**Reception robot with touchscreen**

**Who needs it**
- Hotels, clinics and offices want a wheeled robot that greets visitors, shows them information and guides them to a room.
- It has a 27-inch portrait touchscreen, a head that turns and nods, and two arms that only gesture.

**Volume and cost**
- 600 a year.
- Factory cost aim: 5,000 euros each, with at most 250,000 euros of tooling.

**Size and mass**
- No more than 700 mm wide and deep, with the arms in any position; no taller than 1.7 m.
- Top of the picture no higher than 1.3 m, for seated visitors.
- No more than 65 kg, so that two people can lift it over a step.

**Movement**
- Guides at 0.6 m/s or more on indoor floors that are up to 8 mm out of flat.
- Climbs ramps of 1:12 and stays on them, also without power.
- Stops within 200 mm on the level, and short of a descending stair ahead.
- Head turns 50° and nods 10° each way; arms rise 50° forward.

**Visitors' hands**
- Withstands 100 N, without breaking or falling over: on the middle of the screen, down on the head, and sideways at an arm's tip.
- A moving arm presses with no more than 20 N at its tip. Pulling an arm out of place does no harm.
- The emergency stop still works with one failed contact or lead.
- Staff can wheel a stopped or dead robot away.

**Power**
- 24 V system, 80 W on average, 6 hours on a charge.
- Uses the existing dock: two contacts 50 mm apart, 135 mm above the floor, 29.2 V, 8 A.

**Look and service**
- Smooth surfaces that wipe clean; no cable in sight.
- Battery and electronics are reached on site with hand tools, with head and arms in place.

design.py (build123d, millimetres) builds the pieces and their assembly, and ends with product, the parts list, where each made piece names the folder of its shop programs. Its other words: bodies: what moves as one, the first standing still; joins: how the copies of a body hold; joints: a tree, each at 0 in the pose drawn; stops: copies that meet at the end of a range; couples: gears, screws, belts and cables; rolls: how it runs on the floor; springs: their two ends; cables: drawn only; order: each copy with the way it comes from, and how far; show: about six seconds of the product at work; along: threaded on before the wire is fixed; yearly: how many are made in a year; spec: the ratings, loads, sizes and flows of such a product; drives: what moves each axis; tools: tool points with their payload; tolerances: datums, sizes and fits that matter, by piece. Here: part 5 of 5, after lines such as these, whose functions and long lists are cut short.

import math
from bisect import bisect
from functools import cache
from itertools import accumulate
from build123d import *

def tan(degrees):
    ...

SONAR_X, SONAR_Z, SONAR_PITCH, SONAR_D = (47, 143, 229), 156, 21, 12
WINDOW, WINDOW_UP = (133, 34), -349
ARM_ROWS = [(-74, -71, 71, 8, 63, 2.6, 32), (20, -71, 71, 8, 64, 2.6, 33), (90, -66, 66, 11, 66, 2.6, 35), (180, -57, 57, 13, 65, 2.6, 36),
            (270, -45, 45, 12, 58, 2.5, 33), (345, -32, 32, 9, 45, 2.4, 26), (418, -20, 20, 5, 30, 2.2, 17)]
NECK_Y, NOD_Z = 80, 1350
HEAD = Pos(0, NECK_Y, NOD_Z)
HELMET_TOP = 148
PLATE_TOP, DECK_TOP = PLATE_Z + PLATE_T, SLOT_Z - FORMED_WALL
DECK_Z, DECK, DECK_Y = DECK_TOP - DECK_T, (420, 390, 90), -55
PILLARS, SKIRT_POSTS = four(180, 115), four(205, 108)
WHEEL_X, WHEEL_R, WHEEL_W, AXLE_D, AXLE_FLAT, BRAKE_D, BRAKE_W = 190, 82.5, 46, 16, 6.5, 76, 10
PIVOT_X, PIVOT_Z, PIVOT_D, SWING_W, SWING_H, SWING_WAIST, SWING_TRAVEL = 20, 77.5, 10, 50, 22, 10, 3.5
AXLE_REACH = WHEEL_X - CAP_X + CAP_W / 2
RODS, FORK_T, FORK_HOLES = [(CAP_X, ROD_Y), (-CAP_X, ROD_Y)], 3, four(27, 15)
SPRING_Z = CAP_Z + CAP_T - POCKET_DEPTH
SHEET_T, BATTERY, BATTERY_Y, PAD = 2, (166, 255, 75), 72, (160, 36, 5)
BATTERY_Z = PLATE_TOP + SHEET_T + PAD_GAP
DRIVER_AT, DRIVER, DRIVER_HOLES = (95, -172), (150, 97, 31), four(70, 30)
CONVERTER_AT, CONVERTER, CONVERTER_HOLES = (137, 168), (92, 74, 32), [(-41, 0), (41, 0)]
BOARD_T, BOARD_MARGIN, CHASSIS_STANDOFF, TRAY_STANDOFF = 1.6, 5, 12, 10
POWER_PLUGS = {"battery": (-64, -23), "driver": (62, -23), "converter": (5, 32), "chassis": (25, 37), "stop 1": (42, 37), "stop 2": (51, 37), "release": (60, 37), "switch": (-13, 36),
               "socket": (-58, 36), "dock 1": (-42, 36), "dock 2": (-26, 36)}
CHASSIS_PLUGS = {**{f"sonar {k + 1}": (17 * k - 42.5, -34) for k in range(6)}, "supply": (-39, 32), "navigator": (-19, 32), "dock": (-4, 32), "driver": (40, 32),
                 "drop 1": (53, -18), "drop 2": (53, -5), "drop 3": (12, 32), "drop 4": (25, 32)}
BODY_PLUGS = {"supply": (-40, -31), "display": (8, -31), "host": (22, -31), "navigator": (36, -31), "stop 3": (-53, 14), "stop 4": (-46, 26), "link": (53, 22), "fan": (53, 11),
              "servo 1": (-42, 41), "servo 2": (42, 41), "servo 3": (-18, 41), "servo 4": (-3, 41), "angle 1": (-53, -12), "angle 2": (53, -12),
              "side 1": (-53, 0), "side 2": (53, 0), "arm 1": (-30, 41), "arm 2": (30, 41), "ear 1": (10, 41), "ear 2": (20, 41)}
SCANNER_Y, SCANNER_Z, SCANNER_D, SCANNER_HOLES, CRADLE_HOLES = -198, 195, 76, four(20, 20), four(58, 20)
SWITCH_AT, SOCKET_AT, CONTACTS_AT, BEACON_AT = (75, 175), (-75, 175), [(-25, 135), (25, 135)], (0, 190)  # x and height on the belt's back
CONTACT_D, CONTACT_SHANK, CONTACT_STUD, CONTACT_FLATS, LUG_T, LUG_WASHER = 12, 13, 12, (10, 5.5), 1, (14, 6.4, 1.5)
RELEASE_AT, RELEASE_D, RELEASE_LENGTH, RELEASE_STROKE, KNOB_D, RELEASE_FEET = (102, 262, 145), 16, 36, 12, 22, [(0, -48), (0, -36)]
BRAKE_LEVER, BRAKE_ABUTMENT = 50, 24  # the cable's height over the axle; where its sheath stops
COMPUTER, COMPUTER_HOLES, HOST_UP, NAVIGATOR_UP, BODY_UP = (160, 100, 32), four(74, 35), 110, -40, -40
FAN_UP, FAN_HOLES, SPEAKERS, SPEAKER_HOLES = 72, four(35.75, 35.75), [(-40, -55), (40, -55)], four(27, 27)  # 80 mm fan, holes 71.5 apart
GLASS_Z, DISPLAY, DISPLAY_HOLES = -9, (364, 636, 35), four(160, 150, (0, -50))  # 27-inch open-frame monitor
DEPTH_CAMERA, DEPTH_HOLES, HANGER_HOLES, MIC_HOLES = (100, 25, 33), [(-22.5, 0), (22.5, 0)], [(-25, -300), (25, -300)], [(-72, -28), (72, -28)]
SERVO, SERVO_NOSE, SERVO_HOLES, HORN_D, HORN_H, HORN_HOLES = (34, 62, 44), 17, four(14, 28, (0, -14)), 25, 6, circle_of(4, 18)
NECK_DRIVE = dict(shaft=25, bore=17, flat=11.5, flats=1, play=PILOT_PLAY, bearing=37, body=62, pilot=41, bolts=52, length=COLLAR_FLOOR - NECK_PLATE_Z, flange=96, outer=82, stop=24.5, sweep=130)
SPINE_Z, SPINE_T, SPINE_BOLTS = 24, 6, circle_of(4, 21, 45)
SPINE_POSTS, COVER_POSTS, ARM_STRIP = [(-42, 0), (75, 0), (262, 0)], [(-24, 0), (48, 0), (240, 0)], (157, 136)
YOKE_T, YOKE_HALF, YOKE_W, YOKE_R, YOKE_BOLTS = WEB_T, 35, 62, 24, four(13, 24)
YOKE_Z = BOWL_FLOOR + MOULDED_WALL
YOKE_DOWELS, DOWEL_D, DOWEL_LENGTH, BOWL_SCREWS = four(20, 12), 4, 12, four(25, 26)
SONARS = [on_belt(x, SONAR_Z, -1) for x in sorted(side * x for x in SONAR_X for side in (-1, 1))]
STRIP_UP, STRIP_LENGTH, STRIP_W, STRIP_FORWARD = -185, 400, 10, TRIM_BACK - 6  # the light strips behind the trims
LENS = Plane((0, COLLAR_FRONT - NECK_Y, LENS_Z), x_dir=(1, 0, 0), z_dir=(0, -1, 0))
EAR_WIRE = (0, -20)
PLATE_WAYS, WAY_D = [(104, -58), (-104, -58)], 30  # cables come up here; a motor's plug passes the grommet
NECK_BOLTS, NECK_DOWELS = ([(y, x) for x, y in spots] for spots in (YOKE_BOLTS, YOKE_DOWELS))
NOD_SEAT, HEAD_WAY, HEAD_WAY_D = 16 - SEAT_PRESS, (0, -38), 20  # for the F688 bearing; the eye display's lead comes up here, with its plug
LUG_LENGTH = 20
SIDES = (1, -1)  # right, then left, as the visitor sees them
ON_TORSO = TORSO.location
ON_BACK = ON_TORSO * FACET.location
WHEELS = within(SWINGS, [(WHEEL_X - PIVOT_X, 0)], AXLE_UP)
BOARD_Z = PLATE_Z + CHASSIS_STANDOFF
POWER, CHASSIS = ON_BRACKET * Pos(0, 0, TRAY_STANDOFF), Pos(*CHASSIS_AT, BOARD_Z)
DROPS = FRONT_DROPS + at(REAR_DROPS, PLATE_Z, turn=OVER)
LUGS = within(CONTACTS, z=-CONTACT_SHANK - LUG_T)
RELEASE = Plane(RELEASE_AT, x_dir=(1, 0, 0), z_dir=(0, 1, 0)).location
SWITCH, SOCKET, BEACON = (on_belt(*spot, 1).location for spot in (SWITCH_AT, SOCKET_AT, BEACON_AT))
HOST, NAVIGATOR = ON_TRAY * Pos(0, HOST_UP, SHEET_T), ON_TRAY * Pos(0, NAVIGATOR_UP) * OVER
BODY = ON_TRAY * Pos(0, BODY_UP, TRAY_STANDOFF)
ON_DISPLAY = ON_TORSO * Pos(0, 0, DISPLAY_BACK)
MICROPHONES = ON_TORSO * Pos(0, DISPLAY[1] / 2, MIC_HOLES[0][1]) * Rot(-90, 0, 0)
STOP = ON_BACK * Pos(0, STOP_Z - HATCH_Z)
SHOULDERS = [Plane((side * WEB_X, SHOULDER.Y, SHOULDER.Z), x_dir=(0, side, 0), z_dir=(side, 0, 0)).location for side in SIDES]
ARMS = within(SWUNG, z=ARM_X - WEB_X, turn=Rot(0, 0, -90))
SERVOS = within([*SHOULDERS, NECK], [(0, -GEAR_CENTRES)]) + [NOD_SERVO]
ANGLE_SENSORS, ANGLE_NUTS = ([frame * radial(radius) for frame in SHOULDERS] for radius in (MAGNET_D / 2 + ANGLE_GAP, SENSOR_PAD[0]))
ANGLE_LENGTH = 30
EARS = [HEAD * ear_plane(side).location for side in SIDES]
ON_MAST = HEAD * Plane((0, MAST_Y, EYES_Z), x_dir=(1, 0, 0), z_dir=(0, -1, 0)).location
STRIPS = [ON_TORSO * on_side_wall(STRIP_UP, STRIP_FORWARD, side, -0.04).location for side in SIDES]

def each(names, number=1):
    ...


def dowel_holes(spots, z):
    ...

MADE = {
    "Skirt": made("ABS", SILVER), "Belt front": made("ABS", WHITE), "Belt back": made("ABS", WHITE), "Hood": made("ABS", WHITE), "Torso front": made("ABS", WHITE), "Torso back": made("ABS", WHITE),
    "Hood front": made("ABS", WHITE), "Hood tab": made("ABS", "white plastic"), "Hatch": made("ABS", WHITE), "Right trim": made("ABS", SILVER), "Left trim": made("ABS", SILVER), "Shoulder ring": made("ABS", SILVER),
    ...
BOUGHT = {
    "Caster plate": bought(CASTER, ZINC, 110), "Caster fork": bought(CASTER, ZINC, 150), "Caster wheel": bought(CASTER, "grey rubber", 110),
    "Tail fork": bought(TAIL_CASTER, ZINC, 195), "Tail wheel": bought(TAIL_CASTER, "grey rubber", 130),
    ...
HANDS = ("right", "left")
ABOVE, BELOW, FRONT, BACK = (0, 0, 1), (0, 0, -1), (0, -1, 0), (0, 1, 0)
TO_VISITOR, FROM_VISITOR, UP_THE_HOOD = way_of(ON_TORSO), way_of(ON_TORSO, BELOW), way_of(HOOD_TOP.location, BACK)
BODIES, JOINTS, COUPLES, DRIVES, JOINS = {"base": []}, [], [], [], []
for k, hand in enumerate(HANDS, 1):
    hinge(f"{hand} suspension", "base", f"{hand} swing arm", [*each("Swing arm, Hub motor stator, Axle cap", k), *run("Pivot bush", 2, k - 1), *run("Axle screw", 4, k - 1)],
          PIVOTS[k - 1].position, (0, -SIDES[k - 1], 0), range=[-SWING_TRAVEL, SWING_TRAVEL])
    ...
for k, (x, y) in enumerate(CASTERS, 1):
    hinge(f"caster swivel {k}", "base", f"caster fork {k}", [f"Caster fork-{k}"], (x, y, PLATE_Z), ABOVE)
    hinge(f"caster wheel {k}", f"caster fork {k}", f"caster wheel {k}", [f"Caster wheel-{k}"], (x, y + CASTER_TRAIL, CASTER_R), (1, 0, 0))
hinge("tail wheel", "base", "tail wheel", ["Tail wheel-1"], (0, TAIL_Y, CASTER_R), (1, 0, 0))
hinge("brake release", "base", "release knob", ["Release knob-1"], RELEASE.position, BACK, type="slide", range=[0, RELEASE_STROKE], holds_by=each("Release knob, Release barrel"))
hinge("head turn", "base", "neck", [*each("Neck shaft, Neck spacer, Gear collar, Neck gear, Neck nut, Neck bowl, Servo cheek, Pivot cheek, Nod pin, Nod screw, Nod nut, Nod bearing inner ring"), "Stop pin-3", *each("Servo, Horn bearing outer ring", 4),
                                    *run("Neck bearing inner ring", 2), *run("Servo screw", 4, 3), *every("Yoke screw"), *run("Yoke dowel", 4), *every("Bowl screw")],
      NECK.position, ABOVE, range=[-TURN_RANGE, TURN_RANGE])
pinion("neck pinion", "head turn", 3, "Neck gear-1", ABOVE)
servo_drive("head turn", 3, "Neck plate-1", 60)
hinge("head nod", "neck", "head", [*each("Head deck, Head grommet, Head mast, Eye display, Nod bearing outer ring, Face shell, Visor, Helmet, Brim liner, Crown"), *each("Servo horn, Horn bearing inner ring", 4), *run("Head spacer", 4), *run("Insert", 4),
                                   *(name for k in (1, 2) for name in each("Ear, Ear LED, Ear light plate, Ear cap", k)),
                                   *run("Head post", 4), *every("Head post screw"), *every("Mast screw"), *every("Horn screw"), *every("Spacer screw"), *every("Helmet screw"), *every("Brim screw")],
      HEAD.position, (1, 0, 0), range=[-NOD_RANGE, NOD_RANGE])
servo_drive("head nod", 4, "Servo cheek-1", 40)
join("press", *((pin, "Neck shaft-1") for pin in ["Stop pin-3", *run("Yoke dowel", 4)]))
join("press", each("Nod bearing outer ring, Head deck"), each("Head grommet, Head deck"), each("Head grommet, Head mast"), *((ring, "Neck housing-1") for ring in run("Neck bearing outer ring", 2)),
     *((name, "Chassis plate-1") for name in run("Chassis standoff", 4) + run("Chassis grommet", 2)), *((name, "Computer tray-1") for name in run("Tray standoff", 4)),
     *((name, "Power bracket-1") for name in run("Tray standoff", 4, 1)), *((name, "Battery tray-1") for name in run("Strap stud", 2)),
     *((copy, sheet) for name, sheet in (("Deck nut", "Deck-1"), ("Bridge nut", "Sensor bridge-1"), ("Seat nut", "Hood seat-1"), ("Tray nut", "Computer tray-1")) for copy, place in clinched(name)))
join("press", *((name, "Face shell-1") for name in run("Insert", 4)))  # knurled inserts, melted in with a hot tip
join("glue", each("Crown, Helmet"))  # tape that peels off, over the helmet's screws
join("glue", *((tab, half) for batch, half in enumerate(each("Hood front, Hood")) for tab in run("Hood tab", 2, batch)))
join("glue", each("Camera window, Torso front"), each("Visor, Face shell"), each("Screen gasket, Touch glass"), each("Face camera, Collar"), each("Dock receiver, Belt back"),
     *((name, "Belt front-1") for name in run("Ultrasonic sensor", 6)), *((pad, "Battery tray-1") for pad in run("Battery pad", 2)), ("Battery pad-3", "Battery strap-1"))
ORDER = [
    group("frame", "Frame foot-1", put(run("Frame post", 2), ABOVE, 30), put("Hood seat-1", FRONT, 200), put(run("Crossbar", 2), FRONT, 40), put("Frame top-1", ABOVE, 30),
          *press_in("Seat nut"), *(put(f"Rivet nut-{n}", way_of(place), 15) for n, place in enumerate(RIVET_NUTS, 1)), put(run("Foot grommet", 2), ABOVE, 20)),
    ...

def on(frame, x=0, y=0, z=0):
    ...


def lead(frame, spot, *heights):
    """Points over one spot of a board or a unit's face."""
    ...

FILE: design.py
def power_plug(name, x, pin=0):
    return lead(POWER * Pos(pin), POWER_PLUGS[name], BOARD_T, POWER.position.X - x)


def chassis_plug(name, z):
    return lead(CHASSIS, CHASSIS_PLUGS[name], BOARD_T, z - BOARD_Z)


def body_plug(name, y):
    return lead(BODY, BODY_PLUGS[name], BOARD_T, y - BODY.position.Y)


def port(computer, x, end, reach=25):
    """A socket on a computer's upper (1) or lower (-1) face."""
    y = on(computer, z=14).Y
    return [(x, y, computer.position.Z + end * (COMPUTER[1] / 2 + out)) for out in (-4, reach)]


def driver_port(x, reach=25):
    return [(DRIVER_AT[0] + x, DRIVER_AT[1] + DRIVER[1] / 2 + out, PLATE_TOP + 14) for out in (-4, reach)]


def converter_port(x, reach=22):
    return [(CONVERTER_AT[0] + x, CONVERTER_AT[1] - CONVERTER[1] / 2 - out, PLATE_TOP + 14) for out in (-4, reach)]


def servo_port(k, reach=20):
    return [on(SERVOS[k - 1], 0, SERVO_NOSE - SERVO[1] - out, SERVO[2] - 8) for out in (-3, reach)]


BEND, BOWDEN_BEND = 3.5, 10  # radius of bends, in diameters


def cable(d, start, way, end, finish="black rubber", bend=BEND):
    """From one terminal to another, with its corners rounded. The name of a body stands before the points that it carries."""
    body, points = "base", []
    for item in [*start, *way, *end[::-1]]:
        if isinstance(item, str):
            body = item
        else:
            points.append((body, Vector(item)))
    ways = [(b - a).normalized() for (_, a), (_, b) in zip(points, points[1:])]
    through = [(*points[0], ways[0])]
    for (body, corner), a, b in zip(points[1:], ways, ways[1:]):
        room = bend * d * tan(a.get_angle(b) / 2)
        through += [(body, corner - a * room, a), (body, corner + b * room, b)] if room > 1 else [(body, corner, (a + b).normalized())]
    through.append((*points[-1], ways[-1]))
    return {"d": d, "finish": finish, "through": [[body, [round(v, 2) for v in point], [round(v, 3) for v in way]] for body, point, way in through]}


def riser(x, y, z):
    """Up a frame post's side, through deck, foot and hood seat."""
    return [(x, y, z), (x, y, 530)]


def down_the_neck(x, y):
    return ["neck", (x, NECK_Y + y, 1280), (x, NECK_Y + y, 1250), "base", (x, NECK_Y + y, 1130)]


# Rails
#   24 V, 30 A: battery; main fuse 30 A and main relay on the power board, which the power switch closes.
#   24 V, 30 A peak: drive relay; feeds the motor driver by 2 x 2.5 mm2. It closes 0.4 s after 22 ohms have begun to charge the driver.
#   29.2 V, 8 A: from the charger, by the charging socket or the dock contacts, through diodes that keep both dead, and a 10 A fuse. A running robot fills in 4 hours.
#   12 V, 15 A: converter behind a 10 A fuse; body board, which feeds display and computers behind a 7.5 A fuse, lights, fan and stop loop behind 1.1 A.
#   12 V, 6 A peak: two servo relays in series on the body board; one drops with the stop button's third contact, the other with its fourth. 7.5 A fuse, and 1.6 A for each servo.
#   That board closes the two in turn and reads both outputs, so that a stuck one shows.
#   5 V, 0.5 A and 3.3 V: regulators on the chassis board and the body board. 5 V over USB: from the computers.
# Stop
#   Two channels, each in a lead of its own: the button's first contact is on the plus side of the run line; its second is on the minus side of a relay in that line.
#   Either one opens the driver's stop input, which brakes at 1.5 m/s2 (0.5 s and 165 mm from full speed), and takes the supply from the drive relay's coil.
#   A capacitor alone then holds that relay, for 0.8 s. Whenever the driver has no supply, the spring brakes hold with 97 N; a 1:12 ramp pulls with 46.
#   The chassis board reads both channels, the run line and the drive relay's output. It stops, and won't start, if they disagree or the charger is plugged in.
#   The release knob lifts both brakes through Bowden cables, and its switch opens the run line.
# Motors, sensors and their cables
#   Hub motors: dual driver, 15 A each; one cable each for phases, Hall sensors, encoder and brake.
#   Driver: RS-485 and stop input from the chassis board, which has a second line to the navigation computer.
#   Four servos: driver and absolute sensor inside; 2.5 A each at stall, limited to half; supply and RS-485 in one cable each from the body board.
#   Two angle sensors, which tell where the arms are when a clutch has slipped: one plug each on the body board.
#   Six ultrasonic sensors, four drop sensors, dock receiver: one plug each on the chassis board.
#   Laser scanner, depth camera: USB of the navigation computer. Face camera, microphones, displays, speakers: host computer.
#   Touch display: 12 V from the body board, video from the host computer, and a USB lead that takes the touches back to it.
#   Fan and six lights: low-side switches on the body board.
# Every way passes its lead's plug: head, arms and wheels are unplugged at their boards, and the leads are drawn through.
# Each pair or bundle of wires is drawn as one cable, without its plugs and the ties that hold it to the frame
RED, GREY = "#b3221c rubber", "grey rubber"
UNDER_DECK = DECK_Z - 9  # cables cross over the battery at this height
CABLES = [
    cable(7, [(-50, y, BATTERY_Z + BATTERY[2] - 16) for y in (BATTERY_Y + BATTERY[1] / 2 - 5, 256)], [(-132, 256, 134)], power_plug("battery", -132), RED),
    cable(6, power_plug("driver", -140), [(-140, 80, 178), (-106, 38, 178), (-106, -98, 178), (80, -98, 178)], driver_port(-15), RED),
    cable(5, power_plug("converter", -126), [(-126, 165, 217), (123, 165, 217), (123, 109, 160)], converter_port(-14), RED),
    cable(6, converter_port(14), [(151, 109, UNDER_DECK), *riser(60, 56, UNDER_DECK), (40, 108, 610)], body_plug("supply", 108), RED),
    cable(4, power_plug("chassis", -136), [(-116, 60, 190), (-111, 0, 190)], chassis_plug("supply", 190), RED),
    cable(3, power_plug("switch", -146), [(-140, 180, 224), (73, 180, 224)], lead(SWITCH, (0, 0), -30, -50)),
    cable(3, power_plug("release", -152), [(-152, 150, 198), (-140, 186, 217), (102, 186, 217), (102, 186, 180)], lead(RELEASE, (0, -5), -RELEASE_LENGTH, -RELEASE_LENGTH - 20)),
    cable(4, power_plug("socket", -122), [(-122, 243, 182)], lead(SOCKET, (0, 0), -18, -40), RED),
    *(cable(2.5, power_plug(f"dock {k}", -126 - 6 * k), [(-126 - 6 * k, 220 + 6 * k, 200), (x, 220 + 6 * k, 200)], [on(place, 0, LUG_LENGTH + up, LUG_T / 2) for up in (-2, 20)], finish)
      for k, place, (x, _), finish in zip((1, 2), LUGS, CONTACTS_AT, (RED, "black rubber"))),
    cable(2.5, power_plug("dock 2", -134, 2.5), [(-140, 150, 140), (-205, 150, 140)], lead(Pos(0, 0, PLATE_TOP), SKIRT_POSTS[2], 2.7, 36), "#3f9b3a rubber"),  # bonds the chassis to the battery's minus
    cable(3, power_plug("stop 1", -124), [(-110, 46, UNDER_DECK), *riser(-54, 66, UNDER_DECK), (-72, 112, 610), (-72, 130, 960)], lead(STOP, (6, 0), -42, -58)),
    cable(3, power_plug("stop 2", -121), [(-104, 30, UNDER_DECK), *riser(50, 66, UNDER_DECK), (74, 112, 610), (74, 130, 960)], lead(STOP, (-6, 0), -42, -58)),
    cable(3, body_plug("stop 3", 128), [(53, 128, 900), (0, 128, 1000)], lead(STOP, (0, -6), -42, -58)),
    cable(3, body_plug("stop 4", 134), [(46, 134, 1000), (30, 122, 1080)], lead(STOP, (0, 6), -42, -58)),
    cable(3, chassis_plug("driver", 152), [(140, -100, 152)], driver_port(45)),
    cable(3, chassis_plug("navigator", UNDER_DECK), [*riser(-62, 54, UNDER_DECK), (-50, 38, 600), (-50, 38, 645)], port(NAVIGATOR, -50, -1), GREY),
    cable(3.5, [(0, SCANNER_Y + SCANNER_D / 2, 202), (0, -130, 202)], [*riser(-48, 54, UNDER_DECK), (-30, 38, 600), (-30, 38, 645)], port(NAVIGATOR, -30, -1), GREY),
    cable(2.5, lead(BEACON, (-16, 0), -12, -35), [(16, 200, 205), (16, 140, UNDER_DECK), (16, -60, UNDER_DECK)], chassis_plug("dock", 186), GREY),
    *(cable(2.5, chassis_plug(f"sonar {k}", SONAR_Z), [], lead(plane.location, (0, 0), -14, -30), GREY) for k, plane in enumerate(SONARS, 1)),
    cable(4, body_plug("display", 104), [(-8, 104, 684), (-8, 84, 684), (10, 0, 680), (-30, -10, 1000)], lead(ON_DISPLAY, (-30, 190), 6, -25), RED),
    cable(3.5, body_plug("host", 98), [(-24, 98, 812)], port(HOST, -30, -1), RED),
    cable(3.5, body_plug("navigator", 104), [(-36, 104, 673), (-36, 84, 673)], port(NAVIGATOR, -10, -1, 32), RED),
    cable(2.5, body_plug("link", 100), [], port(HOST, -50, -1), GREY),
    cable(4, port(HOST, 10, -1), [], port(NAVIGATOR, 10, 1), "#2a5db0 rubber"),
    cable(5, port(HOST, 10, 1, 42), [(0, 10, 997)], lead(ON_DISPLAY, (0, 190), 6, -28)),
    cable(3.5, port(HOST, 50, 1, 42), [(50, 10, 997)], lead(ON_DISPLAY, (30, 190), 6, -22), GREY),
    cable(4, [on(ON_DISPLAY, DEPTH_CAMERA[0] / 2 + out, WINDOW_UP, 12) for out in (0, 25)], [(70, -60, 540), (50, 36, 600), (50, 36, 645)], port(NAVIGATOR, 50, -1), GREY),
    cable(3, [on(MICROPHONES, -40, y, 14) for y in (8, 35)], [(-50, 10, 997)], port(HOST, -50, 1, 42), GREY),
    cable(2.5, lead(Pos(0, NECK_Y) * LENS.location, (0, 0), -12, -36), [(30, 8, 997)], port(HOST, 30, 1, 42), GREY),
    *(cable(2.5, lead(ON_BACK, spot, -28, -40), [(x + 6, 130, 825)], port(HOST, x, -1, 30)) for spot, x in zip(SPEAKERS, (30, -10))),
    cable(2.5, lead(ON_BACK, (39, FAN_UP - 25), -25, -37), [], body_plug("fan", 133)),

    cable(3, servo_port(3, 14), [(113, 8, 1205), (80, 8, 1100), (80, 104, 1070), (18, 116, 960)], body_plug("servo 3", 116)),
    cable(3, ["neck", *servo_port(4, 8)], [*down_the_neck(0, 4)[2:], (0, 100, 1060), (3, 110, 960)], body_plug("servo 4", 110)),
    cable(4, ["head", on(ON_MAST, 0, 16, 2), on(ON_MAST, 0, 16, -30)], [on(HEAD, *HEAD_WAY, 15), "neck", on(HEAD, 0, -46, -25), *down_the_neck(0, -4), (-30, 100, 1030)], port(HOST, -30, 1, 35)),
]
for k, (side, hand) in enumerate(zip(SIDES, HANDS), 1):
    arm, ear, hole, front, rear = ARMS[k - 1], EARS[k - 1], PLATE_WAYS[k - 1], DROPS[k - 1], DROPS[k + 1]
    socket, way_on = ((15, []), (-45, [(hole[0], -98, 160)]))[k - 1]
    beside = (hole[0] - side * 8, hole[1])
    run_out, corner = ((20, (162, 125, 146)), (70, (99, -78, 136)))[k - 1]  # the left brake's Bowden cable goes round the battery's front
    CABLES += [
        cable(5, [f"{hand} swing arm", *(on(WHEELS[k - 1], -(WHEEL_W + BRAKE_W) / 2, BRAKE_ABUTMENT + out, BRAKE_LEVER) for out in (4, run_out))], ["base", corner],
              lead(RELEASE, (side * 3, 2), -RELEASE_LENGTH, -RELEASE_LENGTH - 30), bend=BOWDEN_BEND),
        cable(5.5, [f"{hand} swing arm", on(WHEELS[k - 1], -AXLE_REACH), on(WHEELS[k - 1], -AXLE_REACH - 20)], ["base", (*hole, WHEEL_R - 3), (*hole, 160), *way_on, (DRIVER_AT[0] + socket, -98, 160)], driver_port(socket)),
        cable(2.5, [on(front, -side * x, 0, 8) for x in (8.5, 26)], [on(front, -side * 26, -18, 8), (side * 30, -116, 241), (side * 30, -116, 164 + 6 * k)], chassis_plug(f"drop {k}", 164 + 6 * k), GREY),
        cable(2.5, [on(rear, -side * x, 0, 8) for x in (8.5, 24)], [(side * 81, 0, 92), (*beside, 90), (*beside, 140 + 5 * k), (side * 60, -108, 140 + 5 * k)], chassis_plug(f"drop {k + 2}", 140 + 5 * k), GREY),
        cable(3, lead(ANGLE_SENSORS[k - 1], (0, 0), ANGLE_LENGTH, ANGLE_LENGTH + 14), [(side * 160, 0, 1197), (side * 94, 0, 1110), (side * 94, 104, 1075), (side * 64, 120, 960), (side * 64, 120, 775)],
              body_plug(f"angle {k}", 120), GREY),
        cable(3, servo_port(k, 38), [(side * 100, 112, 1003), (side * 42, 112, 940)], body_plug(f"servo {k}", 112)),
        cable(2.5, [f"{hand} arm", on(arm, ARM_STRIP[0] - ARM_STRIP[1] / 2, 0, SPINE_Z + SPINE_T + 1.5), on(arm, 83, 0, SPINE_Z + SPINE_T + 1.5)],
              [on(arm, 62, 11, 38), on(arm, 40, 9, 42), on(arm, 0, 0, 42), on(arm, 0, 0, 10), "base", on(SHOULDERS[k - 1], z=-50), (side * 60, 112, 1080), (side * 30, 112, 1000), (side * 30, 122, 960)],
              body_plug(f"arm {k}", 122)),
        cable(2.5, lead(STRIPS[k - 1], (0, 10 - STRIP_LENGTH / 2), 0, -20), [(side * 84, 0, 560), (side * 84, 104, 610), (side * 84, 104, 735)], body_plug(f"side {k}", 104)),
        cable(2.5, ["head", *lead(ear, EAR_WIRE, 0, -18)], [on(HEAD, side * 56, -44, -22), "neck", on(HEAD, side * 14, -40, -40), *down_the_neck(side * 6, 0), (side * 10, 104, 1065), (side * 10, 119, 1000), (-10 * k, 119, 900)],
              body_plug(f"ear {k}", 119)),
    ]

TIPS = [on(arm, ARM_ROWS[-1][0], 0, ARM_ROWS[-1][4]) for arm in ARMS]
product = {
    "name": "Reception robot with touchscreen",
    "yearly": 600,
    "pieces": {**{name: {"folder": name.lower().replace(" ", "_"), **piece} for name, piece in MADE.items()}, **BOUGHT},
    "bodies": BODIES,
    "joins": JOINS,
    "joints": JOINTS,
    "couples": COUPLES,
    "drives": DRIVES,
    "tools": [{"on": f"Arm outside-{k}", "at": list(tip), "payload_kg": 0} for k, tip in enumerate(TIPS, 1)],  # the arms only gesture
    "stops": [{"joint": f"{hand} suspension", "at": way * SWING_TRAVEL, "between": each(f"Axle cap, {stop}", k)} for k, hand in enumerate(HANDS, 1) for way, stop in ((1, "Bump stop"), (-1, "Droop stop"))],
    "springs": [{"copy": f"Wheel spring-{k}", "from": [f"{hand} swing arm", [*RODS[k - 1], SPRING_Z]], "to": ["base", [*RODS[k - 1], DECK_Z]]} for k, hand in enumerate(HANDS, 1)],
    "rolls": {"along": list(FRONT), "wheels": [[f"{hand} wheel", f"Tyre-{k}"] for k, hand in enumerate(HANDS, 1)] + [[f"caster wheel {k}", f"Caster wheel-{k}"] for k in range(1, 5)] + [["tail wheel", "Tail wheel-1"]]},
    # The dowels' holes in the shaft's flange and in both cheeks are reamed through the bushes of one jig plate.
    "tolerances": {"Neck shaft": dowel_holes(NECK_DOWELS, NECK_DRIVE["length"] + 6),
                   **{cheek: dowel_holes([(x, y) for x, y in YOKE_DOWELS if side * x > 0], YOKE_Z + YOKE_T / 2) for cheek, side in zip(("Servo cheek", "Pivot cheek"), SIDES)}},
    "cables": CABLES,
    "order": ORDER,
    "show": [{"move": {"roll": 500}, "seconds": 1.5},
             {"light": True, "move": {"head turn": 40, "right shoulder": 50, "left shoulder": -20}, "seconds": 1.4},
             {"move": {"head turn": -40, "right shoulder": -20, "left shoulder": 50}, "seconds": 1.6},
             {"move": {"head turn": 0, "head nod": 14, "right shoulder": 30, "left shoulder": 30}, "seconds": 1},
             {"move": {"head nod": 0, "right shoulder": 0, "left shoulder": 0}, "seconds": 0.8}],
    "spec": {"size": [600, 580, 1515], "grams": 50000, "volts": 24, "watts": 80, "run_hours": 6,
             "loads": [{"on": "Arm outside-1", "newtons": 100, "way": [1, 0, 0], "at": list(TIPS[0])},  # a visitor's hand
                       {"on": "Helmet-1", "newtons": 100, "way": list(BELOW), "at": list(on(HEAD, 0, -20, HELMET_TOP))},
                       {"on": "Touch glass-1", "newtons": 100, "way": FROM_VISITOR, "at": list(on(ON_TORSO, z=GLASS_Z))}]},
}
